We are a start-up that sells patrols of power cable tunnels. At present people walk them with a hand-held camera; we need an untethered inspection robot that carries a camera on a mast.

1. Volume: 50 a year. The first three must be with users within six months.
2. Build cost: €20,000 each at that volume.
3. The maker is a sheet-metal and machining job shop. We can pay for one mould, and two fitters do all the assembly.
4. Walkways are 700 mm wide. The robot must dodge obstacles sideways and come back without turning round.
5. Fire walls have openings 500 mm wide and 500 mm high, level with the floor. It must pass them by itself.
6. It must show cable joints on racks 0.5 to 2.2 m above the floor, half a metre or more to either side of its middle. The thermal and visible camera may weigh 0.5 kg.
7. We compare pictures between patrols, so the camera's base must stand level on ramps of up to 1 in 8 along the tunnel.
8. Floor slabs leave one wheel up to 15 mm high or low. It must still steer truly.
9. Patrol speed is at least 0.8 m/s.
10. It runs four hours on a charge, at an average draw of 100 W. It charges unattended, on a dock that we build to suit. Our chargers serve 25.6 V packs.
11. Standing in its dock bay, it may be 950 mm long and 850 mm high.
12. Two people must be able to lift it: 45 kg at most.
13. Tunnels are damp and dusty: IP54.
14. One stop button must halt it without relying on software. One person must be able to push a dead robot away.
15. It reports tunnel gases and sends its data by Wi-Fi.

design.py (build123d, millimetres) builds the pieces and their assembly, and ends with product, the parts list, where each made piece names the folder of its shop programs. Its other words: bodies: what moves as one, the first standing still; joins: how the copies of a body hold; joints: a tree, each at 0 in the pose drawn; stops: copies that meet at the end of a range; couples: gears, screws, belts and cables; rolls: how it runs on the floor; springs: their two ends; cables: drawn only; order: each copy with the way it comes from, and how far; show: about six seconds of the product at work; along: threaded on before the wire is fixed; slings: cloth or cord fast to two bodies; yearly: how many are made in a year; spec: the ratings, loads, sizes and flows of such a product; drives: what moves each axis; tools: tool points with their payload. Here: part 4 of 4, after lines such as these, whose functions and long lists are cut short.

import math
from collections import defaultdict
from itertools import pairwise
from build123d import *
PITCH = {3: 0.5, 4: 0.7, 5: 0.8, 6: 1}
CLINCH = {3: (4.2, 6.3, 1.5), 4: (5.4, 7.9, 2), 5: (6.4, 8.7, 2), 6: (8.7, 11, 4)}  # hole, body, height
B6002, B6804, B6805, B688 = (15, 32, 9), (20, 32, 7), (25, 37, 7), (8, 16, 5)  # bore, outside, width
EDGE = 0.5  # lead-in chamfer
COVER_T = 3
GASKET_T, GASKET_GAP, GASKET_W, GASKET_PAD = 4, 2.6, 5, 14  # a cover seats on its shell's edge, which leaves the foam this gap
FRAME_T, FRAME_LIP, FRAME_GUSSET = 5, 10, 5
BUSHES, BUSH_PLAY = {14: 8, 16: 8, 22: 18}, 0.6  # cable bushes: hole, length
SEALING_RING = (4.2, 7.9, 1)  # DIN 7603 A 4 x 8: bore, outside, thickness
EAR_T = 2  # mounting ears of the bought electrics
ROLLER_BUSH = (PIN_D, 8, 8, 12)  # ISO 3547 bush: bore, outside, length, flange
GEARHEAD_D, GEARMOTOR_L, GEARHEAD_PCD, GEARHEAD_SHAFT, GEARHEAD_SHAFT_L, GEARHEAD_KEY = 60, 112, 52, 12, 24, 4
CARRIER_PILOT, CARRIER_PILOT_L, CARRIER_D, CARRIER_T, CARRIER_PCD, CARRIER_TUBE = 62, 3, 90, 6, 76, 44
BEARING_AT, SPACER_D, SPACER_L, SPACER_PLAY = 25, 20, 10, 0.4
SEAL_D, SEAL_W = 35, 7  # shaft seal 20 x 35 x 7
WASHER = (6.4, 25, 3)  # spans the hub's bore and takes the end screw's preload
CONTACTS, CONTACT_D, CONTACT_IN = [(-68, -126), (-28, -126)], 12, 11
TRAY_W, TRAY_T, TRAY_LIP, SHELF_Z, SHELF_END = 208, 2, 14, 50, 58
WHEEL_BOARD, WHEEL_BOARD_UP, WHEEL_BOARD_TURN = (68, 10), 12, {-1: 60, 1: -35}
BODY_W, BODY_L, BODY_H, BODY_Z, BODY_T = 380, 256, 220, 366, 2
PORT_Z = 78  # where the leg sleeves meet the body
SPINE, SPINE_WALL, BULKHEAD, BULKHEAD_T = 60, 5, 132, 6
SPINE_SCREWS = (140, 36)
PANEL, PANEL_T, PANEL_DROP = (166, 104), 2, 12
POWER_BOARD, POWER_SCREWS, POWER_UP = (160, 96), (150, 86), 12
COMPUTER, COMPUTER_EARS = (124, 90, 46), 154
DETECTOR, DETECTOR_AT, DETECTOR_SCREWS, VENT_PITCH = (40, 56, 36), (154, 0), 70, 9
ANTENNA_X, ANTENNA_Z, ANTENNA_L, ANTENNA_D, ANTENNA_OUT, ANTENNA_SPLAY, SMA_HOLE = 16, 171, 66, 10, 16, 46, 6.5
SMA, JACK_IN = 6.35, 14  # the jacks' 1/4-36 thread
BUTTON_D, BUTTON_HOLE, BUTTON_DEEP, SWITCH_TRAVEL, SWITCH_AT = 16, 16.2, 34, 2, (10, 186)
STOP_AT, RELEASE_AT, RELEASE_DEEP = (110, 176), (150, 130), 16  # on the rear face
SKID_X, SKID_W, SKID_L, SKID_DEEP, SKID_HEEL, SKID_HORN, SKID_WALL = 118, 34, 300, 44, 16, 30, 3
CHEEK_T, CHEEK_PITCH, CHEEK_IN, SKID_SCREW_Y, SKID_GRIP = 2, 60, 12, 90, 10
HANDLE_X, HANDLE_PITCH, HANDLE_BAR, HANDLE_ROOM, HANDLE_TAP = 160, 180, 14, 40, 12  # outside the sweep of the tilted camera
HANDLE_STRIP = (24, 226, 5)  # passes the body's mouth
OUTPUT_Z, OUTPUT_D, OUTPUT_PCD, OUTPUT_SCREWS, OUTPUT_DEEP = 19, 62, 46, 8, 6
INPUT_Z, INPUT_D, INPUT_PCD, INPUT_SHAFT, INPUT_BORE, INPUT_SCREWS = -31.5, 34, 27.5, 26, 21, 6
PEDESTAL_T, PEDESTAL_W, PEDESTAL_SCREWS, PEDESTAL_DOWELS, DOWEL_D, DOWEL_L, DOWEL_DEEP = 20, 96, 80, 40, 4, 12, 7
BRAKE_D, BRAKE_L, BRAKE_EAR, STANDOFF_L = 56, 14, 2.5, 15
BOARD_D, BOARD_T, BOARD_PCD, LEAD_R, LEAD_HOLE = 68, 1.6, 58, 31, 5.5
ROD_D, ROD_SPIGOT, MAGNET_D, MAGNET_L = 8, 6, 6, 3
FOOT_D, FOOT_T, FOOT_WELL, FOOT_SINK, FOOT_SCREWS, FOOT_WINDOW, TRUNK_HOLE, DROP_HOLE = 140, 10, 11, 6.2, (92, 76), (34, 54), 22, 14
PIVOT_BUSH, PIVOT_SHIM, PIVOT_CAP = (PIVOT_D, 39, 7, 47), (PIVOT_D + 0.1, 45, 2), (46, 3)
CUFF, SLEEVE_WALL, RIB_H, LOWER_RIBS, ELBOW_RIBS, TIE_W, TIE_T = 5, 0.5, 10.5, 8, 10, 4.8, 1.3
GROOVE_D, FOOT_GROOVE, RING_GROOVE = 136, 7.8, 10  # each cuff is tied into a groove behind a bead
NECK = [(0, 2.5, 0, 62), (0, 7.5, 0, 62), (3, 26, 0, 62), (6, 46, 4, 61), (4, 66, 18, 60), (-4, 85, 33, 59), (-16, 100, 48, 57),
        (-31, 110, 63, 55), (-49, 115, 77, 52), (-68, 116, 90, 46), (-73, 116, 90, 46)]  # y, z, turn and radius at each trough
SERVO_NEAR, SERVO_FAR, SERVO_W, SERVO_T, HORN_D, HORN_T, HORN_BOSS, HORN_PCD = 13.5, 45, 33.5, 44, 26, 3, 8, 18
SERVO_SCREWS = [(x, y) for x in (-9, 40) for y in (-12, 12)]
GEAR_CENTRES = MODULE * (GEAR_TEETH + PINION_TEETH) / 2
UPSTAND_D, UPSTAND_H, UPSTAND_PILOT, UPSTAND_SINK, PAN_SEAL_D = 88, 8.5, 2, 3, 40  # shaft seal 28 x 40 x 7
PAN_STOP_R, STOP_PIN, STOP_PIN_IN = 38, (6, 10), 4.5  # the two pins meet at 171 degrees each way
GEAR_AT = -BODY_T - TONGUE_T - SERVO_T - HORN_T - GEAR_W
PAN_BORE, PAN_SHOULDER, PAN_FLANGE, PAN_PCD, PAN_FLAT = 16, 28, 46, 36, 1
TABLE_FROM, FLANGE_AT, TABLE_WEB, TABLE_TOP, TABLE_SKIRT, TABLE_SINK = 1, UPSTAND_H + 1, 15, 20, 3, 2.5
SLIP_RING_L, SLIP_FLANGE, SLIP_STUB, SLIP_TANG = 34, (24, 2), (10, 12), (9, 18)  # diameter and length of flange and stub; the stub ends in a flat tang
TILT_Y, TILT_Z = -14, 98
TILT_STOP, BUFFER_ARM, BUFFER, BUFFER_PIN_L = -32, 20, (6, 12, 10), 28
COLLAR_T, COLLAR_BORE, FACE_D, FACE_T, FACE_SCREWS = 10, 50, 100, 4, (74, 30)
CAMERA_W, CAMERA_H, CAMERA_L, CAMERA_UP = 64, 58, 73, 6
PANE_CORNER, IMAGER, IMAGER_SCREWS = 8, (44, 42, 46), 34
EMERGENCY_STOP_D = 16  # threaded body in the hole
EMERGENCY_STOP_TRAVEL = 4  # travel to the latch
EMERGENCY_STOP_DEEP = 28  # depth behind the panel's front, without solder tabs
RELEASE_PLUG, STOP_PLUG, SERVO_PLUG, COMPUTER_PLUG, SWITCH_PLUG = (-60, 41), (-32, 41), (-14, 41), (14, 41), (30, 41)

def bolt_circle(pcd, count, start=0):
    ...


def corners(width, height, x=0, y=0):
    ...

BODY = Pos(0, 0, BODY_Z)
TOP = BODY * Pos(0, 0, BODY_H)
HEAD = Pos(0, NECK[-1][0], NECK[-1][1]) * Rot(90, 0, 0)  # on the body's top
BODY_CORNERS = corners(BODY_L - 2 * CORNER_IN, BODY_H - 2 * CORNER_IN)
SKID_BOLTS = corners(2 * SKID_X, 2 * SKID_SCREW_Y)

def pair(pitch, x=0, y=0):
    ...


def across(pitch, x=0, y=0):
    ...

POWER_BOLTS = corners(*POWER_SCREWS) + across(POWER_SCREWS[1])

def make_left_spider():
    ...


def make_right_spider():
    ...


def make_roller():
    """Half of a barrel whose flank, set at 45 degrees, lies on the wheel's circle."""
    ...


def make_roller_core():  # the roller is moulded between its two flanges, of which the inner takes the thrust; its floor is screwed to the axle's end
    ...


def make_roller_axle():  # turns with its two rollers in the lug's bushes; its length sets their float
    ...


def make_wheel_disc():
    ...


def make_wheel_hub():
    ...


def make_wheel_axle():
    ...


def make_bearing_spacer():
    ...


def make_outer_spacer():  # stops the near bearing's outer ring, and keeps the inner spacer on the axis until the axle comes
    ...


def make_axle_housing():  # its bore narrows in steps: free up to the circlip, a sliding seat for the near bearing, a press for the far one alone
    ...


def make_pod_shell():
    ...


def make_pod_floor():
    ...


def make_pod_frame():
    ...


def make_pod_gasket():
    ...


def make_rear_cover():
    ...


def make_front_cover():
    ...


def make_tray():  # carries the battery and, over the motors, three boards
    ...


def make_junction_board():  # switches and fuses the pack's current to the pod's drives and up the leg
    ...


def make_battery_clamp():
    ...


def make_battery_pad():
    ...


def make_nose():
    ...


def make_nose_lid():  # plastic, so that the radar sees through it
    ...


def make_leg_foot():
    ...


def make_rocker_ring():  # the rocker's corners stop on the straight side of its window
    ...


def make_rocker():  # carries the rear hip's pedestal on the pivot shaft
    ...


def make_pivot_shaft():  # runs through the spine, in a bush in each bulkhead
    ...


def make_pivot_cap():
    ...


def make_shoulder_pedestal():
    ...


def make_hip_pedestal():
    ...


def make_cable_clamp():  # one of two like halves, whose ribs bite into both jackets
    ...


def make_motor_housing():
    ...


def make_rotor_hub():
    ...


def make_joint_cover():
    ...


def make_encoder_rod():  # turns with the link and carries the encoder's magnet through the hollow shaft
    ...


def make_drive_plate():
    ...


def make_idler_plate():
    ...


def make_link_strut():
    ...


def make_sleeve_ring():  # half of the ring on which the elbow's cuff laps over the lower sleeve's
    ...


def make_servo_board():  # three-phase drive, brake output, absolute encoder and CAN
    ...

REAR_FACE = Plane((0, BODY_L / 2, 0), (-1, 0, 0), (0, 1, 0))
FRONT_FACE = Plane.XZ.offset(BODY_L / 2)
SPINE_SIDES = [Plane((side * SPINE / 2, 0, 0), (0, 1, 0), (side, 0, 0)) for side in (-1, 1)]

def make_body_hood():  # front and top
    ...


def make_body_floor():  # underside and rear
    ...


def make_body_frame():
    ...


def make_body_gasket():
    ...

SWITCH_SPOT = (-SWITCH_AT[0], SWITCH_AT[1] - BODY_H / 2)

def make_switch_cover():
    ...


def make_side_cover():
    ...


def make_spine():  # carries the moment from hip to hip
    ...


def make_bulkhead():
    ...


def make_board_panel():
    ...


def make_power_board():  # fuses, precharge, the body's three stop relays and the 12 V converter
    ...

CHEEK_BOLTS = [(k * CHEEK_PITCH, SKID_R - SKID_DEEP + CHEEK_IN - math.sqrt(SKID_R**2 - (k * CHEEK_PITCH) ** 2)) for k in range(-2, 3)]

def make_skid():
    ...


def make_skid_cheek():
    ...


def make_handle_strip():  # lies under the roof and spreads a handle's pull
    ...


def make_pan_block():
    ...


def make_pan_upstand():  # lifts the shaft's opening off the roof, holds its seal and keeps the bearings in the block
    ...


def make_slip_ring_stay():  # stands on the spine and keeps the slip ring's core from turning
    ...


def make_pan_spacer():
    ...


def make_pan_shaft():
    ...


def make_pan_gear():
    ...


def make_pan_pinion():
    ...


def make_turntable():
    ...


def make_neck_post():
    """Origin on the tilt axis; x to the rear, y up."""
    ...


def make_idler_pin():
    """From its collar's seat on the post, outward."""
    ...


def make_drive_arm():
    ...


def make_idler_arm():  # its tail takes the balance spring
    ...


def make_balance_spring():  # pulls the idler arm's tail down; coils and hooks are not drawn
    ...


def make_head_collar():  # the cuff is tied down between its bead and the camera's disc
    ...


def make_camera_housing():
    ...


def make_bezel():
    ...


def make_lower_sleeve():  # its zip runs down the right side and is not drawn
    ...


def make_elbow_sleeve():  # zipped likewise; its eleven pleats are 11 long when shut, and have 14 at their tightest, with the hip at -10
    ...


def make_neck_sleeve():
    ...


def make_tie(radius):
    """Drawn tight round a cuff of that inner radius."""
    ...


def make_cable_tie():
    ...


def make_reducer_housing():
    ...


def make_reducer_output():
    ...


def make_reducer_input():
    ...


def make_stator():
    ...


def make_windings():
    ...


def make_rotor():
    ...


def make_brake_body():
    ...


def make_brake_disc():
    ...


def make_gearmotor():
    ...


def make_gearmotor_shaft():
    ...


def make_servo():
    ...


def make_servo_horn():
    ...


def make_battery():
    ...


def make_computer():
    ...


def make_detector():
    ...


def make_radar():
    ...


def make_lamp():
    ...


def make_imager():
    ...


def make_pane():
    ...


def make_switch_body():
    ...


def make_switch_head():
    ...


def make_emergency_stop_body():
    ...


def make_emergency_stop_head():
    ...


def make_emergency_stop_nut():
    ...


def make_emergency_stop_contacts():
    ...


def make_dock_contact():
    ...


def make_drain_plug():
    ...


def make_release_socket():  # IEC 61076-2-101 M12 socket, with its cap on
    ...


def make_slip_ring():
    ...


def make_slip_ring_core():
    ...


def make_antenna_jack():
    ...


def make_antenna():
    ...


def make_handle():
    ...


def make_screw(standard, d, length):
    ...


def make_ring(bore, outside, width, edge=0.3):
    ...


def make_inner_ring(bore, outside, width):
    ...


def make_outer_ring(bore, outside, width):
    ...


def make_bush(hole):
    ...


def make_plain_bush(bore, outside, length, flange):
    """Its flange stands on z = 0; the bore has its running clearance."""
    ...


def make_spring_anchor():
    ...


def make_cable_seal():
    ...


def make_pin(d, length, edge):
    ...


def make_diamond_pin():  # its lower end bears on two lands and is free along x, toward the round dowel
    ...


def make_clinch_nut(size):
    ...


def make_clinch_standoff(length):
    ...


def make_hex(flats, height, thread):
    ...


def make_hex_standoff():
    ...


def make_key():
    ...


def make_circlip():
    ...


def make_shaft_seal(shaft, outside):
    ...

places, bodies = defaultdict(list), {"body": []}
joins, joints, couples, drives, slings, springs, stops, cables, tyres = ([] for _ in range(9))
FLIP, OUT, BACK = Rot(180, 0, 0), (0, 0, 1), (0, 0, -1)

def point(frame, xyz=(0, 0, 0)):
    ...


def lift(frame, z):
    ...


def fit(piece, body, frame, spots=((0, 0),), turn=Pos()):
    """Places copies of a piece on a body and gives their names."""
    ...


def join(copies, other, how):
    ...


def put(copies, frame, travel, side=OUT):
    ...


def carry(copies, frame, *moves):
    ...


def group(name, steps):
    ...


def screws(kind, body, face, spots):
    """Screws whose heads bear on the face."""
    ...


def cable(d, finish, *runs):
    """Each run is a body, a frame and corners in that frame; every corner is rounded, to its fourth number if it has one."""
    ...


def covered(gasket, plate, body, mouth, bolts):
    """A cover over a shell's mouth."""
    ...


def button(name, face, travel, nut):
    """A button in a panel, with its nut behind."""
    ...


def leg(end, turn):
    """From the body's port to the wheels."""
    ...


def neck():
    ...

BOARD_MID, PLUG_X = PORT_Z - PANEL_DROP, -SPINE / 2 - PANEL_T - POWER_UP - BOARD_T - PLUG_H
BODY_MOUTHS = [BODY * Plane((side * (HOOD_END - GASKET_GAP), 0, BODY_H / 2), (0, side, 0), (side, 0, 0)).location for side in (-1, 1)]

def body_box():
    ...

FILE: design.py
def body_fittings():
    left = BODY * Plane((-SPINE / 2, 0, BOARD_MID), (0, -1, 0), (-1, 0, 0)).location
    right, board = lift(BODY, PORT_Z) * SPINE_SIDES[1].location, lift(left, PANEL_T + POWER_UP)
    panel, front = fit("Board panel", "body", left), BODY * FRONT_FACE.location * Pos(0, ANTENNA_Z)
    stop, release = (BODY * REAR_FACE.location * Pos(*spot) for spot in (STOP_AT, RELEASE_AT))
    power = [{"put": panel}, put(join(fit("Clinch standoff", "body", left, POWER_BOLTS), panel, "press"), left, 20, BACK)]
    return [
        group("power", power), put(["@power"], left, BODY_W / 2),
        screws("Cap screw M4x8", "body", lift(left, PANEL_T), corners(*SPINE_SCREWS, y=PANEL_DROP)),
        put(fit("Power board", "body", board), left, BODY_W / 2),
        screws("Cap screw M3x6", "body", lift(board, BOARD_T), POWER_BOLTS),
        put(fit("Release socket", "body", release), release, 20),
        put(fit("Panel nut M16", "body", lift(release, -BODY_T) * FLIP), release, 20, BACK),
        put(fit("Computer", "body", right), right, BODY_W / 2),
        screws("Cap screw M4x8", "body", lift(right, EAR_T), corners(*SPINE_SCREWS)),
        carry(fit("Gas detector", "body", BODY * Pos(*DETECTOR_AT, BODY_T)), BODY, (0, 0, FRAME_LIP + 2), (70, 0, 0)),
        screws("Cap screw M3x8", "body", BODY * FLIP, across(DETECTOR_SCREWS, *DETECTOR_AT)),
        put(fit("Antenna jack", "body", front, pair(2 * ANTENNA_X)), front, 20),
        put(fit("Jack nut", "body", lift(front, -BODY_T), pair(2 * ANTENNA_X), FLIP), front, 15, BACK),
        put([fit("Antenna", "body", front * Pos(side * ANTENNA_X, 0) * Rot(0, 0, -side * ANTENNA_SPLAY))[0] for side in (-1, 1)], front, 10),
        *button("Stop button", stop, EMERGENCY_STOP_TRAVEL, fit("Stop button nut", "body", stop)),
        put(fit("Stop button contacts", "body", stop), stop, 10, BACK)]


def skids():
    steps = []
    for side in (-1, 1):
        flank, name = BODY * Plane((side * SKID_X, 0, 0), (0, side, 0), (side, 0, 0)).location, f"skid {side:+}"
        cheek = lift(flank, SKID_W / 2)
        steps += [group(name, [{"put": fit("Skid", "body", flank)}, put(fit("Skid cheek", "body", lift(cheek, -CHEEK_T)), flank, 10),
                               screws("Tapping screw 2.9x9.5", "body", cheek, CHEEK_BOLTS)]), put([f"@{name}"], BODY, SKID_HORN + 5, BACK)]
    return steps + [screws("Cap screw M5x16", "body", lift(BODY, -SKID_GRIP) * FLIP, SKID_BOLTS)]


def handles():
    """On the roof, screwed on from inside through a strip each."""
    steps = [put(fit("Handle", "body", TOP, pair(2 * HANDLE_X)), TOP, 20)]
    for side in (-1, 1):
        strip = fit("Handle strip", "body", lift(TOP, -BODY_T) * Pos(side * HANDLE_X, 0))
        bolts = fit("Cap screw M6x16", "body", lift(TOP, -BODY_T - HANDLE_STRIP[2]) * FLIP, across(HANDLE_PITCH, side * HANDLE_X))
        steps += [carry(strip, TOP, (0, 0, -FRAME_LIP - FRAME_GUSSET - 2), (side * 70, 0, 0)),
                  carry(bolts, TOP, (0, 0, -16 - FRAME_LIP - 2), (side * 70, 0, 0))]  # under the frame's lip, then up
    return steps


def body_covers():
    left, right = (lift(mouth, GASKET_GAP) for mouth in BODY_MOUTHS)
    inside = left * Pos(*SWITCH_SPOT)
    door = [{"put": fit("Switch cover", "body", left)}, *button("Main switch", lift(inside, COVER_T), SWITCH_TRAVEL, fit("Panel nut M16", "body", inside * FLIP))]
    return [group("door", door), *covered("Body gasket", ["@door"], "body", BODY_MOUTHS[0], BODY_CORNERS),
            *covered("Body gasket", fit("Side cover", "body", right), "body", BODY_MOUTHS[1], BODY_CORNERS)]


def body_cables():
    ports, lid, bore = SPINE / 2 + 18, PORT_Z + COMPUTER[1] / 2, BODY_H + GEAR_AT

    def from_board(plug, out):
        return (PLUG_X, -plug[0], BOARD_MID + plug[1]), (-out, -plug[0], BOARD_MID + plug[1])

    cable(4, "yellow", ("body", BODY, *from_board(STOP_PLUG, STOP_AT[0]), (-STOP_AT[0], -STOP_PLUG[0], STOP_AT[1]), (-STOP_AT[0], BODY_L / 2 - EMERGENCY_STOP_DEEP, STOP_AT[1])))
    cable(4, "white", ("body", BODY, *from_board(RELEASE_PLUG, RELEASE_AT[0] - 30), (-RELEASE_AT[0], 80, RELEASE_AT[1]), (-RELEASE_AT[0], BODY_L / 2 - RELEASE_DEEP, RELEASE_AT[1])))
    cable(4, "grey", ("body", BODY, *from_board(SWITCH_PLUG, 120), (-120, *SWITCH_AT), (BUTTON_DEEP - BODY_W / 2, *SWITCH_AT)))
    cable(4, "black", ("body", BODY, *from_board(COMPUTER_PLUG, 74), (-74, -COMPUTER_PLUG[0], 146), (ports, -34, 146), (ports, -34, lid)))
    cable(3, "grey", ("body", BODY, (ports, 45, lid), (ports, 45, 140), (DETECTOR_AT[0], 0, 140), (*DETECTOR_AT, BODY_T + DETECTOR[2])))
    for side, y in ((-1, -45), (1, -55)):
        jack = (side * ANTENNA_X, JACK_IN - BODY_L / 2, ANTENNA_Z)
        cable(3, "black", ("body", BODY, jack, (jack[0], y - 25, ANTENNA_Z), (ports, y, ANTENNA_Z), (ports, y, lid)))
    servo = (GEAR_CENTRES + 25, BODY_H - 30)
    start, out = from_board(SERVO_PLUG, 70)
    cable(3, "grey", ("body", BODY, (start[0], start[1] + 2, start[2]), (out[0], out[1] + 2, out[2]), (out[0], out[1] + 2, servo[1]), (-45, *servo), (-SERVO_W / 2, *servo)))
    stub, capsule = bore - SLIP_STUB[1], GEAR_AT + SLIP_RING_L
    cable(3, "grey", ("body", BODY, start, out, (*out[:2], 130), (-2.5, 0, 130), (-2.5, 0, stub)))
    cable(3, "grey", ("turntable", TOP, (-4, 0, capsule), (-4, 0, TABLE_TOP), (-4, 0, TILT_Z - SERVO_FAR)))
    cable(5, "blue", ("body", BODY, (ports, 36, lid), (ports, 36, 152), (1.5, 36, 126), (1.5, 0, 126), (1.5, 0, stub)))
    cable(5, "blue", ("turntable", TOP, (3, 0, capsule), (3, 0, TABLE_TOP + 9), (3, 30, 55), (3, 30, 95)),
          ("head", TOP * HEAD, (0, 30, -90), (0, CAMERA_UP, -30), (0, CAMERA_UP, FACE_T)))


order = [*body_box(), *neck(), *leg("rear", 180), *leg("front", 0), *handles(), *body_fittings(), *skids(), *body_covers()]
body_cables()


def copies(name, piece):
    return [place * piece for place in places[name]]


if __name__ == "__main__":
    assembly = Compound(children=[
        *copies("Body hood", make_body_hood()),  # Body hood
        *copies("Body floor", make_body_floor()),  # Body floor
        *copies("Body frame", make_body_frame()),  # Body frame
        *copies("Spine", make_spine()),  # Spine
        *copies("Bulkhead", make_bulkhead()),  # Bulkhead
        *copies("Body gasket", make_body_gasket()),  # Body gasket
        *copies("Switch cover", make_switch_cover()),  # Switch cover
        *copies("Side cover", make_side_cover()),  # Side cover
        *copies("Board panel", make_board_panel()),  # Board panel
        *copies("Power board", make_power_board()),  # Power board
        *copies("Skid", make_skid()),  # Skid
        *copies("Skid cheek", make_skid_cheek()),  # Skid cheek
        *copies("Handle strip", make_handle_strip()),  # Handle strip
        *copies("Pod shell", make_pod_shell()),  # Pod shell
        *copies("Pod floor", make_pod_floor()),  # Pod floor
        *copies("Pod frame", make_pod_frame()),  # Pod frame
        *copies("Pod gasket", make_pod_gasket()),  # Pod gasket
        *copies("Front cover", make_front_cover()),  # Front cover
        *copies("Rear cover", make_rear_cover()),  # Rear cover
        *copies("Tray", make_tray()),  # Tray
        *copies("Battery clamp", make_battery_clamp()),  # Battery clamp
        *copies("Battery pad", make_battery_pad()),  # Battery pad
        *copies("Junction board", make_junction_board()),  # Junction board
        *copies("Nose", make_nose()),  # Nose
        *copies("Nose lid", make_nose_lid()),  # Nose lid
        *copies("Left spider", make_left_spider()),  # Left spider
        *copies("Right spider", make_right_spider()),  # Right spider
        *copies("Roller", make_roller()),  # Roller
        *copies("Roller core", make_roller_core()),  # Roller core
        *copies("Roller axle", make_roller_axle()),  # Roller axle
        *copies("Wheel disc", make_wheel_disc()),  # Wheel disc
        *copies("Wheel hub", make_wheel_hub()),  # Wheel hub
        *copies("Wheel axle", make_wheel_axle()),  # Wheel axle
        *copies("Bearing spacer", make_bearing_spacer()),  # Bearing spacer
        *copies("Outer spacer", make_outer_spacer()),  # Outer spacer
        *copies("Axle housing", make_axle_housing()),  # Axle housing
        *copies("Leg foot", make_leg_foot()),  # Leg foot
        *copies("Rocker ring", make_rocker_ring()),  # Rocker ring
        *copies("Rocker", make_rocker()),  # Rocker
        *copies("Pivot shaft", make_pivot_shaft()),  # Pivot shaft
        *copies("Pivot cap", make_pivot_cap()),  # Pivot cap
        *copies("Hip pedestal", make_hip_pedestal()),  # Hip pedestal
        *copies("Shoulder pedestal", make_shoulder_pedestal()),  # Shoulder pedestal
        *copies("Motor housing", make_motor_housing()),  # Motor housing
        *copies("Rotor hub", make_rotor_hub()),  # Rotor hub
        *copies("Joint cover", make_joint_cover()),  # Joint cover
        *copies("Encoder rod", make_encoder_rod()),  # Encoder rod
        *copies("Drive plate", make_drive_plate()),  # Drive plate
        *copies("Idler plate", make_idler_plate()),  # Idler plate
        *copies("Link strut", make_link_strut()),  # Link strut
        *copies("Sleeve ring", make_sleeve_ring()),  # Sleeve ring
        *copies("Cable clamp", make_cable_clamp()),  # Cable clamp
        *copies("Servo board", make_servo_board()),  # Servo board
        *copies("Pan block", make_pan_block()),  # Pan block
        *copies("Pan upstand", make_pan_upstand()),  # Pan upstand
        *copies("Slip ring stay", make_slip_ring_stay()),  # Slip ring stay
        *copies("Balance spring", make_balance_spring()),  # Balance spring
        *copies("Pan spacer", make_pan_spacer()),  # Pan spacer
        *copies("Pan shaft", make_pan_shaft()),  # Pan shaft
        *copies("Pan gear", make_pan_gear()),  # Pan gear
        *copies("Pan pinion", make_pan_pinion()),  # Pan pinion
        *copies("Turntable", make_turntable()),  # Turntable
        *copies("Neck post", make_neck_post()),  # Neck post
        *copies("Idler pin", make_idler_pin()),  # Idler pin
        *copies("Drive arm", make_drive_arm()),  # Drive arm
        *copies("Idler arm", make_idler_arm()),  # Idler arm
        *copies("Head collar", make_head_collar()),  # Head collar
        *copies("Camera housing", make_camera_housing()),  # Camera housing
        *copies("Bezel", make_bezel()),  # Bezel
        *copies("Lower sleeve", make_lower_sleeve()),  # Lower sleeve
        *copies("Elbow sleeve", make_elbow_sleeve()),  # Elbow sleeve
        *copies("Neck sleeve", make_neck_sleeve()),  # Neck sleeve
        *copies("Reducer housing", make_reducer_housing()),  # Reducer housing
        *copies("Reducer output", make_reducer_output()),  # Reducer output
        *copies("Reducer input", make_reducer_input()),  # Reducer input
        *copies("Brake disc", make_brake_disc()),  # Brake disc
        *copies("Servo", make_servo()),  # Servo
        *copies("Servo horn", make_servo_horn()),  # Servo horn
        *copies("Battery", make_battery()),  # Battery
        *copies("Computer", make_computer()),  # Computer
        *copies("Radar", make_radar()),  # Radar
        *copies("Lamp", make_lamp()),  # Lamp
        *copies("Imager", make_imager()),  # Imager
        *copies("Pane", make_pane()),  # Pane
        *copies("Dock contact", make_dock_contact()),  # Dock contact
        *copies("Drain plug", make_drain_plug()),  # Drain plug
        *copies("Release socket", make_release_socket()),  # Release socket
        *copies("Slip ring", make_slip_ring()),  # Slip ring
        *copies("Slip ring core", make_slip_ring_core()),  # Slip ring core
        *copies("Spring anchor", make_spring_anchor()),  # Spring anchor
        *copies("Antenna jack", make_antenna_jack()),  # Antenna jack
        *copies("Antenna", make_antenna()),  # Antenna
        *copies("Handle", make_handle()),  # Handle
        *copies("Shaft seal", make_shaft_seal(SPACER_D, SEAL_D)),  # Shaft seal
        *copies("Pan seal", make_shaft_seal(PAN_SHOULDER, PAN_SEAL_D)),  # Pan seal
        *copies("Roller bush", make_plain_bush(*ROLLER_BUSH)),  # Roller bush
        *copies("Pivot bush", make_plain_bush(*PIVOT_BUSH)),  # Pivot bush
        *copies("Pivot shim", make_ring(*PIVOT_SHIM, 0.1)),  # Pivot shim
        *copies("Stop pin", make_pin(*STOP_PIN, EDGE)),  # Stop pin
        *copies("Buffer pin", make_pin(BUFFER[0], BUFFER_PIN_L, EDGE)),  # Buffer pin
        *copies("Tilt buffer", make_ring(BUFFER[0] + 0.05, *BUFFER[1:])),  # Tilt buffer
        *copies("Cable seal", make_cable_seal()),  # Cable seal
        *copies("Sealing ring", make_ring(*SEALING_RING, edge=0.05)),  # Sealing ring
        *copies("Circlip", make_circlip()),  # Circlip
        *copies("Key", make_key()),  # Key
        *copies("Hex standoff", make_hex_standoff()),  # Hex standoff
        *copies("Leg tie", make_tie(GROOVE_D / 2)),  # Leg tie
        *copies("Lap tie", make_tie(GROOVE_D / 2 + SLEEVE_WALL)),  # Lap tie
        *copies("Neck tie", make_tie(NECK[0][3])),  # Neck tie
        *copies("Head tie", make_tie(NECK[-1][3])),  # Head tie
        *copies("Cable tie", make_cable_tie()),  # Cable tie
        *copies("Motor stator", make_stator()),  # Motor stator
        *copies("Motor windings", make_windings()),  # Motor windings
        *copies("Motor rotor", make_rotor()),  # Motor rotor
        *copies("Brake", make_brake_body()),  # Brake
        *copies("Gear motor", make_gearmotor()),  # Gear motor
        *copies("Gear motor shaft", make_gearmotor_shaft()),  # Gear motor shaft
        *copies("Gas detector", make_detector()),  # Gas detector
        *copies("Stop button body", make_emergency_stop_body()),  # Stop button body
        *copies("Stop button head", make_emergency_stop_head()),  # Stop button head
        *copies("Stop button nut", make_emergency_stop_nut()),  # Stop button nut
        *copies("Stop button contacts", make_emergency_stop_contacts()),  # Stop button contacts
        *copies("Main switch body", make_switch_body()),  # Main switch body
        *copies("Main switch head", make_switch_head()),  # Main switch head
        *copies("Panel nut M16", make_hex(19, 2.5, BUTTON_D)),  # Panel nut M16
        *copies("Panel nut M12", make_hex(14, 2, CONTACT_D)),  # Panel nut M12
        *copies("Jack nut", make_hex(8, 2, SMA)),  # Jack nut
        *copies("Axle washer", make_ring(*WASHER, 0.1)),  # Axle washer
        *copies("Clinch standoff", make_clinch_standoff(TRAY_T + WHEEL_BOARD_UP)),  # Clinch standoff
        *copies("Cable bush 14", make_bush(DROP_HOLE)),  # Cable bush 14
        *copies("Cable bush 16", make_bush(PAN_BORE)),  # Cable bush 16
        *copies("Cable bush 22", make_bush(TRUNK_HOLE)),  # Cable bush 22
        *copies("Dowel", make_pin(DOWEL_D, DOWEL_L, 0.4)),  # Dowel
        *copies("Diamond pin", make_diamond_pin()),  # Diamond pin
        *copies("Encoder magnet", make_pin(MAGNET_D, MAGNET_L, 0.15)),  # Encoder magnet
        *copies("Clinch nut M4", make_clinch_nut(4)),  # Clinch nut M4
        *copies("Clinch nut M5", make_clinch_nut(5)),  # Clinch nut M5
        *copies("Clinch nut M6", make_clinch_nut(6)),  # Clinch nut M6
        *copies("Bearing 6002 inner ring", make_inner_ring(*B6002)),  # Bearing 6002 inner ring
        *copies("Bearing 6002 outer ring", make_outer_ring(*B6002)),  # Bearing 6002 outer ring
        *copies("Bearing 6804 inner ring", make_inner_ring(*B6804)),  # Bearing 6804 inner ring
        *copies("Bearing 6804 outer ring", make_outer_ring(*B6804)),  # Bearing 6804 outer ring
        *copies("Bearing 6805 inner ring", make_inner_ring(*B6805)),  # Bearing 6805 inner ring
        *copies("Bearing 6805 outer ring", make_outer_ring(*B6805)),  # Bearing 6805 outer ring
        *copies("Bearing 688 inner ring", make_inner_ring(*B688)),  # Bearing 688 inner ring
        *copies("Bearing 688 outer ring", make_outer_ring(*B688)),  # Bearing 688 outer ring
        *copies("Cap screw M3x6", make_screw("ISO4762", 3, 6)),  # Cap screw M3x6
        *copies("Cap screw M3x8", make_screw("ISO4762", 3, 8)),  # Cap screw M3x8
        *copies("Cap screw M3x10", make_screw("ISO4762", 3, 10)),  # Cap screw M3x10
        *copies("Cap screw M3x12", make_screw("ISO4762", 3, 12)),  # Cap screw M3x12
        *copies("Cap screw M3x35", make_screw("ISO4762", 3, 35)),  # Cap screw M3x35
        *copies("Cap screw M4x8", make_screw("ISO4762", 4, 8)),  # Cap screw M4x8
        *copies("Cap screw M4x10", make_screw("ISO4762", 4, 10)),  # Cap screw M4x10
        *copies("Cap screw M4x16", make_screw("ISO4762", 4, 16)),  # Cap screw M4x16
        *copies("Cap screw M5x12", make_screw("ISO4762", 5, 12)),  # Cap screw M5x12
        *copies("Cap screw M5x16", make_screw("ISO4762", 5, 16)),  # Cap screw M5x16
        *copies("Cap screw M6x12", make_screw("ISO4762", 6, 12)),  # Cap screw M6x12
        *copies("Cap screw M6x16", make_screw("ISO4762", 6, 16)),  # Cap screw M6x16
        *copies("Cap screw M6x20", make_screw("ISO4762", 6, 20)),  # Cap screw M6x20
        *copies("Button screw M3x8", make_screw("ISO7380", 3, 8)),  # Button screw M3x8
        *copies("Button screw M3x10", make_screw("ISO7380", 3, 10)),  # Button screw M3x10
        *copies("Button screw M3x20", make_screw("ISO7380", 3, 20)),  # Button screw M3x20
        *copies("Button screw M4x8", make_screw("ISO7380", 4, 8)),  # Button screw M4x8
        *copies("Button screw M4x10", make_screw("ISO7380", 4, 10)),  # Button screw M4x10
        *copies("Button screw M4x16", make_screw("ISO7380", 4, 16)),  # Button screw M4x16
        *copies("Button screw M5x14", make_screw("ISO7380", 5, 14)),  # Button screw M5x14
        *copies("Button screw M6x16", make_screw("ISO7380", 6, 16)),  # Button screw M6x16
        *copies("Countersunk screw M3x10", make_screw("ISO10642", 3, 10)),  # Countersunk screw M3x10
        *copies("Countersunk screw M5x16", make_screw("ISO10642", 5, 16)),  # Countersunk screw M5x16
        *copies("Set screw M5x8", make_screw("ISO4026", 5, 8)),  # Set screw M5x8
        *copies("Tapping screw 2.2x6.5", make_screw("TAPPING", 2.2, 6.5)),  # Tapping screw 2.2x6.5
        *copies("Tapping screw 2.9x9.5", make_screw("TAPPING", 2.9, 9.5)),  # Tapping screw 2.9x9.5
    ])


def made(folder, material, finish):
    return {"folder": folder, "material": material, "finish": finish}


def unit(name, material, finish, grams, *threads):
    return {"bought": name, "material": material, "finish": finish, "grams": grams, **({"threads": [t for row in threads for t in row]} if threads else {})}


def thread(d, z0, z1, spots=((0, 0),), male=False, pitch=None):
    return [{"male": male, "d": d, "pitch": pitch or PITCH[d], "from": [x, y, z0], "to": [x, y, z1]} for x, y in spots]


def legs(*angles):
    return dict(zip(("front hip", "front shoulder", "rear hip", "rear shoulder"), angles))


SHEET, BAR, WHITE, BLUE = "aluminium 5052-H32", "aluminium 6061-T6", "white paint", "#1420c8 plastic"
REDUCER, MOTOR = "strain wave reducer, hollow unit 20, 100 to 1, 40 N m, bore 21, two dowel holes in its output", "frameless torque motor 70 x 10, bore 40, 0.75 N m, Hall sensors"
GEAR_MOTOR = "brushless planetary gear motor 60 mm, 24 V 100 W, 30 to 1, 5 N m, with encoder and a 6 W power-off brake of 5 N m at the output"
BRAKE, SERVO = "slim spring-applied brake 56 x 14, 24 V 6 W, 0.8 N m", "bus servo 24 V, 2 N m rated, 8 N m peak at 2.2 A, absolute encoder"
STOP, SWITCH = "emergency stop button 16 mm, 30 mm head, twist release, 2 NC", "main switch 16 mm, latching push, black knob, 5 A"
JACK = "RP-SMA bulkhead jack with nut"
BELLOWS, SLIP_RING = "pleated polyurethane bellows, wall 0.5, with a watertight zip, bore 140", "capsule slip ring 16 mm, Ethernet and six ways of 3 A"
SCREWS = {"Cap": "ISO4762", "Button": "ISO7380", "Countersunk": "ISO10642", "Set": "ISO4026", "Tapping": "TAPPING"}

product = {
    "name": "Cable tunnel inspection robot",
    "yearly": 50,
    "pieces": {
        "Body hood": made("body_hood", SHEET, WHITE),
        "Body floor": made("body_floor", SHEET, WHITE),
        "Body frame": made("body_frame", SHEET, WHITE),
        "Spine": made("spine", "aluminium 6063-T6", WHITE),
        "Bulkhead": made("bulkhead", SHEET, WHITE),
        "Body gasket": made("body_gasket", "foam", "light grey foam"),
        "Switch cover": made("switch_cover", SHEET, WHITE),
        "Side cover": made("side_cover", SHEET, WHITE),
        "Board panel": made("board_panel", SHEET, "aluminium"),
        "Power board": made("power_board", "FR4", "green"),
        "Skid": made("skid", "PA12", "white plastic"),
        "Skid cheek": made("skid_cheek", SHEET, WHITE),
        "Handle strip": made("handle_strip", SHEET, "aluminium"),
        "Pod shell": made("pod_shell", SHEET, WHITE),

        "Pod floor": made("pod_floor", SHEET, WHITE),
        "Pod frame": made("pod_frame", SHEET, WHITE),
        "Pod gasket": made("pod_gasket", "foam", "light grey foam"),
        "Front cover": made("front_cover", SHEET, WHITE),
        "Rear cover": made("rear_cover", SHEET, WHITE),
        "Tray": made("tray", SHEET, "aluminium"),
        "Battery clamp": made("battery_clamp", SHEET, "aluminium"),
        "Battery pad": made("battery_pad", "foam", "light grey foam"),
        "Junction board": made("junction_board", "FR4", "green"),
        "Nose": made("nose", "PA12", "white plastic"),
        "Nose lid": made("nose_lid", "ABS", "white plastic"),
        "Left spider": made("left_spider", "PA12", "black plastic"),
        "Right spider": made("right_spider", "PA12", "black plastic"),
        "Roller": made("roller", "TPU", "black rubber"),
        "Roller core": made("roller_core", "stainless steel 303", "stainless steel"),
        "Roller axle": made("roller_axle", "stainless steel 303", "stainless steel"),
        "Wheel disc": made("wheel_disc", SHEET, "grey paint"),
        "Wheel hub": made("wheel_hub", BAR, "aluminium"),
        "Wheel axle": made("wheel_axle", "stainless steel 303", "stainless steel"),
        "Bearing spacer": made("bearing_spacer", "stainless steel 303", "stainless steel"),
        "Outer spacer": made("outer_spacer", BAR, "aluminium"),
        "Axle housing": made("axle_housing", BAR, "aluminium"),
        "Leg foot": made("leg_foot", BAR, "aluminium"),
        "Rocker ring": made("rocker_ring", BAR, "aluminium"),
        "Rocker": made("rocker", BAR, "aluminium"),
        "Pivot shaft": made("pivot_shaft", BAR, "aluminium"),
        "Pivot cap": made("pivot_cap", SHEET, "aluminium"),
        "Hip pedestal": made("hip_pedestal", BAR, "aluminium"),
        "Shoulder pedestal": made("shoulder_pedestal", BAR, "aluminium"),
        "Motor housing": made("motor_housing", BAR, "aluminium"),
        "Rotor hub": made("rotor_hub", BAR, "aluminium"),
        "Joint cover": made("joint_cover", BAR, "aluminium"),
        "Encoder rod": made("encoder_rod", BAR, "aluminium"),
        "Drive plate": made("drive_plate", BAR, "aluminium"),
        "Idler plate": made("idler_plate", BAR, "aluminium"),
        "Link strut": made("link_strut", BAR, "aluminium"),
        "Sleeve ring": made("sleeve_ring", "PA12", "white plastic"),
        "Cable clamp": made("cable_clamp", "PA12", "white plastic"),
        "Servo board": made("servo_board", "FR4", "green"),
        "Pan block": made("pan_block", BAR, "aluminium"),
        "Pan upstand": made("pan_upstand", BAR, "aluminium"),
        "Slip ring stay": made("slip_ring_stay", SHEET, "aluminium"),
        "Balance spring": made("balance_spring", "spring steel", "bright steel"),
        "Pan spacer": made("pan_spacer", BAR, "aluminium"),
        "Pan shaft": made("pan_shaft", BAR, "aluminium"),
        "Pan gear": made("pan_gear", BAR, "aluminium"),
        "Pan pinion": made("pan_pinion", "stainless steel 303", "stainless steel"),
        "Turntable": made("turntable", BAR, "aluminium"),
        "Neck post": made("neck_post", BAR, "aluminium"),
        "Idler pin": made("idler_pin", "stainless steel 303", "stainless steel"),
        "Drive arm": made("drive_arm", BAR, "aluminium"),
        "Idler arm": made("idler_arm", BAR, "aluminium"),
        "Head collar": made("head_collar", BAR, "aluminium"),
        "Camera housing": made("camera_housing", "PA12", "black plastic"),
        "Bezel": made("bezel", SHEET, "grey paint"),
        "Lower sleeve": unit(f"{BELLOWS}, 8 pleats", "TPU", BLUE, 110),
        "Elbow sleeve": unit(f"{BELLOWS}, 11 pleats", "TPU", BLUE, 120),
        "Neck sleeve": unit("tapered elbow bellows, polyurethane, wall 0.5, cuffs 124 and 92, 8 pleats", "TPU", BLUE, 110),
        "Leg tie": unit("cable tie 4.8 x 500, nylon, 220 N", "pa66", BLUE, 3),
        "Lap tie": unit("cable tie 4.8 x 530, nylon, 220 N", "pa66", BLUE, 3),
        "Neck tie": unit("cable tie 4.8 x 430, nylon, 220 N", "pa66", BLUE, 3),
        "Head tie": unit("cable tie 4.8 x 400, nylon, 220 N", "pa66", "black plastic", 2.5),
        "Cable tie": unit("cable tie 4.8 x 120, nylon, 220 N", "pa66", "black plastic", 0.6),
        "Reducer housing": unit(REDUCER, "alloy steel", "grey steel", 938),
        "Reducer output": unit(REDUCER, "bearing steel", "bright steel", 276, thread(4, OUTPUT_Z, OUTPUT_Z - OUTPUT_DEEP, bolt_circle(OUTPUT_PCD, OUTPUT_SCREWS))),
        "Reducer input": unit(REDUCER, "alloy steel", "bright steel", 120, thread(3, INPUT_Z, INPUT_Z + 4.5, bolt_circle(INPUT_PCD, INPUT_SCREWS))),
        "Motor stator": unit(MOTOR, "electrical steel", "grey steel", 89),
        "Motor windings": unit(MOTOR, "copper", "copper", 103),
        "Motor rotor": unit(MOTOR, "steel", "bright steel", 72),
        "Brake": unit(BRAKE, "steel", "blackened steel", 150),
        "Brake disc": unit(BRAKE, "steel", "grey steel", 25),
        "Gear motor": unit(GEAR_MOTOR, "steel", "black paint", 1220, thread(4, -CARRIER_PILOT_L, -CARRIER_PILOT_L - 9, bolt_circle(GEARHEAD_PCD, 4))),
        "Gear motor shaft": unit(GEAR_MOTOR, "alloy steel", "bright steel", 32),
        "Servo": unit(SERVO, "aluminium", "black plastic", 155, thread(3, 0, 7, SERVO_SCREWS)),
        "Servo horn": unit(SERVO, "aluminium", "aluminium", 10, thread(3, SERVO_T + HORN_T, SERVO_T + HORN_T - 5, bolt_circle(HORN_PCD, 4))),
        "Battery": unit("lithium iron phosphate battery pack 25.6 V 10 Ah, with protection board, thermistor, 40 A fuse, keyed sockets and a diode in its charging lead",
                        "ABS", "#2a5fa8 plastic", 2100),
        "Computer": unit("fanless computer 12 V 20 W, with Wi-Fi, CAN, watchdog output and inertial sensor", "aluminium", "black paint", 520),
        "Gas detector": unit("four-gas detector module 5 V 1 W, USB, with a face seal round its inlet membrane", "ABS", "yellow plastic", 90, thread(3, 0, 6, across(DETECTOR_SCREWS))),
        "Radar": unit("obstacle radar sensor 77 GHz, 12 V 3 W, CAN, sealed", "PBT", "black plastic", 80),
        "Lamp": unit("LED lamp bar 12 V 4 W, sealed", "aluminium", "light grey paint", 70),
        "Imager": unit("thermal and visible camera module 12 V 4 W, Ethernet", "aluminium", "black paint", 150, thread(3, 0, 6, pair(IMAGER_SCREWS))),
        "Pane": unit("zinc sulphide window 57 x 51 x 2", "glass", "#14171c glass", 22),
        "Stop button body": unit(STOP, "pa6", "yellow plastic", 5, thread(EMERGENCY_STOP_D, -9.5, -0.5, male=True, pitch=1)),
        "Stop button head": unit(STOP, "pa6", "red plastic", 6),
        "Stop button nut": unit(STOP, "pa6", "grey plastic", 1.5, thread(EMERGENCY_STOP_D, -5.9, -2, pitch=1)),
        "Stop button contacts": unit(STOP, "pa6", "grey plastic", 5),
        "Main switch body": unit(SWITCH, "pa6", "black plastic", 10, thread(BUTTON_D, 0, -10, male=True, pitch=1)),
        "Main switch head": unit(SWITCH, "pa6", "black plastic", 4),
        "Panel nut M16": unit("thin panel nut M16x1, hexagon 19, 2.5 thick, brass", "brass", "nickel", 2.4, thread(BUTTON_D, 0, 2.5, pitch=1)),
        "Panel nut M12": unit("thin panel nut M12x1, hexagon 14, 2 thick, brass", "brass", "nickel", 1, thread(CONTACT_D, 0, 2, pitch=1)),
        "Dock contact": unit("sprung charging contact M12, 10 A, in its insulating bush", "brass", "dark grey plastic", 14, thread(CONTACT_D, 0, -CONTACT_IN, male=True, pitch=1)),
        "Antenna jack": unit(JACK, "brass", "brass", 5, thread(SMA, 0, -JACK_IN, male=True, pitch=0.706), thread(SMA, 2, 8, male=True, pitch=0.706)),
        "Jack nut": unit(JACK, "brass", "brass", 0.5, thread(SMA, 0, 2, pitch=0.706)),
        "Antenna": unit("elbow stub antenna 2.4 GHz, RP-SMA", "TPU", "black plastic", 9, thread(SMA, 2, 8.5, pitch=0.706)),
        "Handle": unit("bow handle, aluminium, 180 between its M6 threads, 40 clear, for 1000 N", "aluminium", "black paint", 135, thread(6, 0, HANDLE_TAP, across(HANDLE_PITCH))),
        "Shaft seal": unit("rotary shaft seal 20 x 35 x 7, type AS, nbr", "rubber NBR", "black rubber", 10),
        "Pan seal": unit("rotary shaft seal 28 x 40 x 7, type AS, nbr", "rubber NBR", "black rubber", 10),
        "Roller bush": unit("flanged composite bush 6 x 8 x 8, flange 12", "mild steel strip with sintered bronze and PTFE lining", "tin-plated steel", 1.8),
        "Pivot bush": unit("flanged plain bush 35 x 39 x 7, flange 47, plastic", "bearing plastic", "dark grey plastic", 4),
        "Pivot shim": unit("shim ring DIN 988 35 x 45 x 2, stainless", "stainless steel", "stainless steel", 9.8),  # chosen at assembly to leave the shaft its end float
        "Tilt buffer": unit("rubber sleeve 6 x 12 x 10, nbr", "rubber NBR", "black rubber", 1.1),
        "Spring anchor": unit("grooved pin 4 x 16 with a neck for a spring's hook", "steel", "zinc steel", 1.5),
        "Slip ring": unit(SLIP_RING, "PBT", "black plastic", 10),
        "Slip ring core": unit(SLIP_RING, "PBT", "black plastic", 6),
        "Drain plug": unit("breather and drain plug M12x1, with sealing ring", "pa66", "light grey plastic", 3, thread(CONTACT_D, 0, -CONTACT_IN, male=True, pitch=1)),
        "Release socket": unit("panel socket M12, 2 poles, 4 A, sealed, with cap", "brass", "nickel", 22, thread(BUTTON_D, 0, -10, male=True, pitch=1)),
        "Cable seal": unit("two-hole sealing grommet for a 14 mm hole, two cables of 4, epdm", "rubber EPDM", "black rubber", 1.3),
        "Sealing ring": unit("flat sealing ring DIN 7603 4 x 8 x 1, soft aluminium, for M4", "aluminium", "aluminium", 0.1),
        "Circlip": unit("bore circlip DIN 472 32 x 1.2, groove 33.7 x 1.3", "spring steel", "blackened steel", 2.2),
        "Key": unit("parallel key DIN6885 A 5 x 5 x 12, steel C45", "steel C45", "bright steel", 2.1),
        "Axle washer": unit("thick shaft-end washer M6, 25 x 3, blackened steel C45", "steel C45", "blackened steel", 10.8),
        "Hex standoff": unit("male-female hexagon standoff M3 x 15 + 6, 5.5 across flats, brass", "brass", "brass", 3.2, thread(3, 0, -6, male=True), thread(3, STANDOFF_L, STANDOFF_L - 6)),
        "Clinch standoff": {"bought": "STANDOFF M3x14"},
        "Dowel": {"bought": "ISO2338 4x12"},
        "Diamond pin": unit("diamond locating pin 4 x 12, press-fit shank 4.02, collar 6 x 1, relieved end 3.98 x 5, hardened", "steel", "bright steel", 1.1),
        "Stop pin": {"bought": "ISO2338 6x10"},
        "Buffer pin": {"bought": "ISO2338 6x28"},
        "Encoder magnet": {"bought": "MAGNET 6x3"},  # magnetised across its diameter
        # The bushes' crush ribs, 0.4 proud, are not drawn
        **{f"Cable bush {hole}": unit(f"ribbed nylon cable bush {hole} x {length}", "pa66", "black plastic", round(hole * length / 200, 1)) for hole, length in BUSHES.items()},
        **{f"Clinch nut M{size}": {"bought": f"CLINCH M{size}"} for size in CLINCH if f"Clinch nut M{size}" in places},
        **{name: {"bought": f"BEARING {name.split()[1]}"} for name in places if name.endswith(" ring") and name.startswith("Bearing")},
        **{name: {"bought": f"{SCREWS[name.split()[0]]} {name.split()[-1]}"} for name in places if " screw " in name},
        **{name: {"bought": f"ISO7380 {name.split()[-1]}", "finish": "stainless steel"} for name in places if name.startswith("Button screw M3")},
    },
    "bodies": bodies,
    # Metal threads get thread locker; flanges, feet, dock contacts, the pan upstand, the handles and the body's outer screws are bedded in sealant; neither is listed
    "joins": joins,
    "joints": joints,
    "stops": stops,
    "springs": springs,
    "couples": couples,
    "drives": drives,
    "rolls": {"along": [0, -1, 0], "wheels": tyres},
    # The sleeves stretch and fold like bellows between their cuffs, and never go taut
    "slings": slings,
    # Motor currents, rated and peak: wheel 4.3 and 10.3 A, hip or shoulder 2.6 and 5.3 A, neck servo 0.6 and 2.2 A; a brake takes 0.27 A.
    # Two packs, 25.6 V, 40 A peak and fuse: each goes by two 6 mm2 wires and an XT60 to its pod's junction board. No diode lies in a motor's way, so it takes braking current back.
    # Each pod's drive rail, 11.2 A rated and 25.9 A peak, never leaves the pod: a 30 A relay, then 10 A fuses for the wheels (black, 4 x 0.75 and 4 x 0.25 mm2)
    #   and 6.3 A for the shoulder (black, 8 x 0.34 mm2). Each pole has two cores and two contacts; CAN and the safe rail lie in the same jackets.
    # Up each leg go two drag-chain cables, good for 5 diameters' radius. The feed (red, 2 x 1.5 mm2, 23 A plugs, 13.5 A peak) is switched and fused with 15 A in the pod.
    #   The control cable (black, 8 x 0.34 mm2, 0.8 A a core, none fused over 3 A) has CAN, 12 V, release line, safe rail, relay coil, precharge and main switch.
    # Each hip's drive rail, 11.9 A peak with the safe rail: from the feed through a 30 A relay, then by a 6.3 A fuse to its servo board (black, 8 x 0.34 mm2).
    #   Each servo board measures its current both ways and trips at 12 A: three phases on two 8.5 A contacts each (orange, 1 mm2), Hall sensors and encoder (grey),
    #   brake (red). The joints' absolute encoders are on the boards.
    # Safe rail, 25.6 V, 6.6 A peak, from both hips' rails through diodes and a 16 A relay: by a 3 A fuse and the black cables to all eight brake coils
    #   and gate drivers' enable pins, and by a 5 A fuse to the pan and tilt servos (grey). No wheel or leg motor can feed it once its relay is open.
    # Stop button (yellow): one channel drops all four drive relays, the other the safe rail's, which closes the brakes and blocks the bridges without any processor.
    #   The computer reads the button and each board its two rails, which shows a stuck contact. The drive relays close only after the computer has precharged their rails.
    # Main switch (grey): turns both feeds on in their pods; with it off, neither leg nor the body has power.
    # 12 V rail, 5 A, of which 3.1 are used, from the fuller pack: computer (black), relay coils, and radar and lamp by the front leg's control cable.
    #   The computer feeds the imager (blue) and the gas detector (grey), and has the two antennas. Imager and tilt servo are reached through the slip ring.
    # Release socket (white), 24 V 1.1 A from a rescue battery while its lead's button is held: opens the four wheel brakes alone, so that a dead robot can be pushed.
    # Dock contacts, 5 A: red and black to each pack's charging socket. Charging ends at 95%, which leaves room for braking current.
    # Each lead ends in a keyed plug, whose housing is pushed on after it is drawn in; these housings are not drawn
    "cables": cables,
    "order": order,
    "tools": [{"on": "Camera housing-1", "at": point(TOP * HEAD, (0, CAMERA_UP, CAMERA_L / 2)), "payload_kg": 0.5}],
    "show": [
        {"move": {"roll": 500}, "seconds": 1.5},
        {"move": {**legs(0, 8, -2, -4), "pan": 25, "tilt": 10}, "seconds": 0.4, "steady": True},
        {"move": {**legs(-10, 29, -10, -5), "pan": 90, "tilt": 45}, "seconds": 0.9},
        {"move": {"pan": -90, "tilt": 15}, "seconds": 1.5},
        {"move": {**legs(0, 8, -2, -4), "pan": -25, "tilt": 5}, "seconds": 0.8},
        {"move": {**legs(0, 0, 0, 0), "pan": 0, "tilt": 0}, "seconds": 0.4},
        {"move": {"roll": 800}, "seconds": 0.8}],
    "spec": {"grams": 42000, "volts": 25.6, "watts": 100, "run_hours": 4, "ip": 54},
}
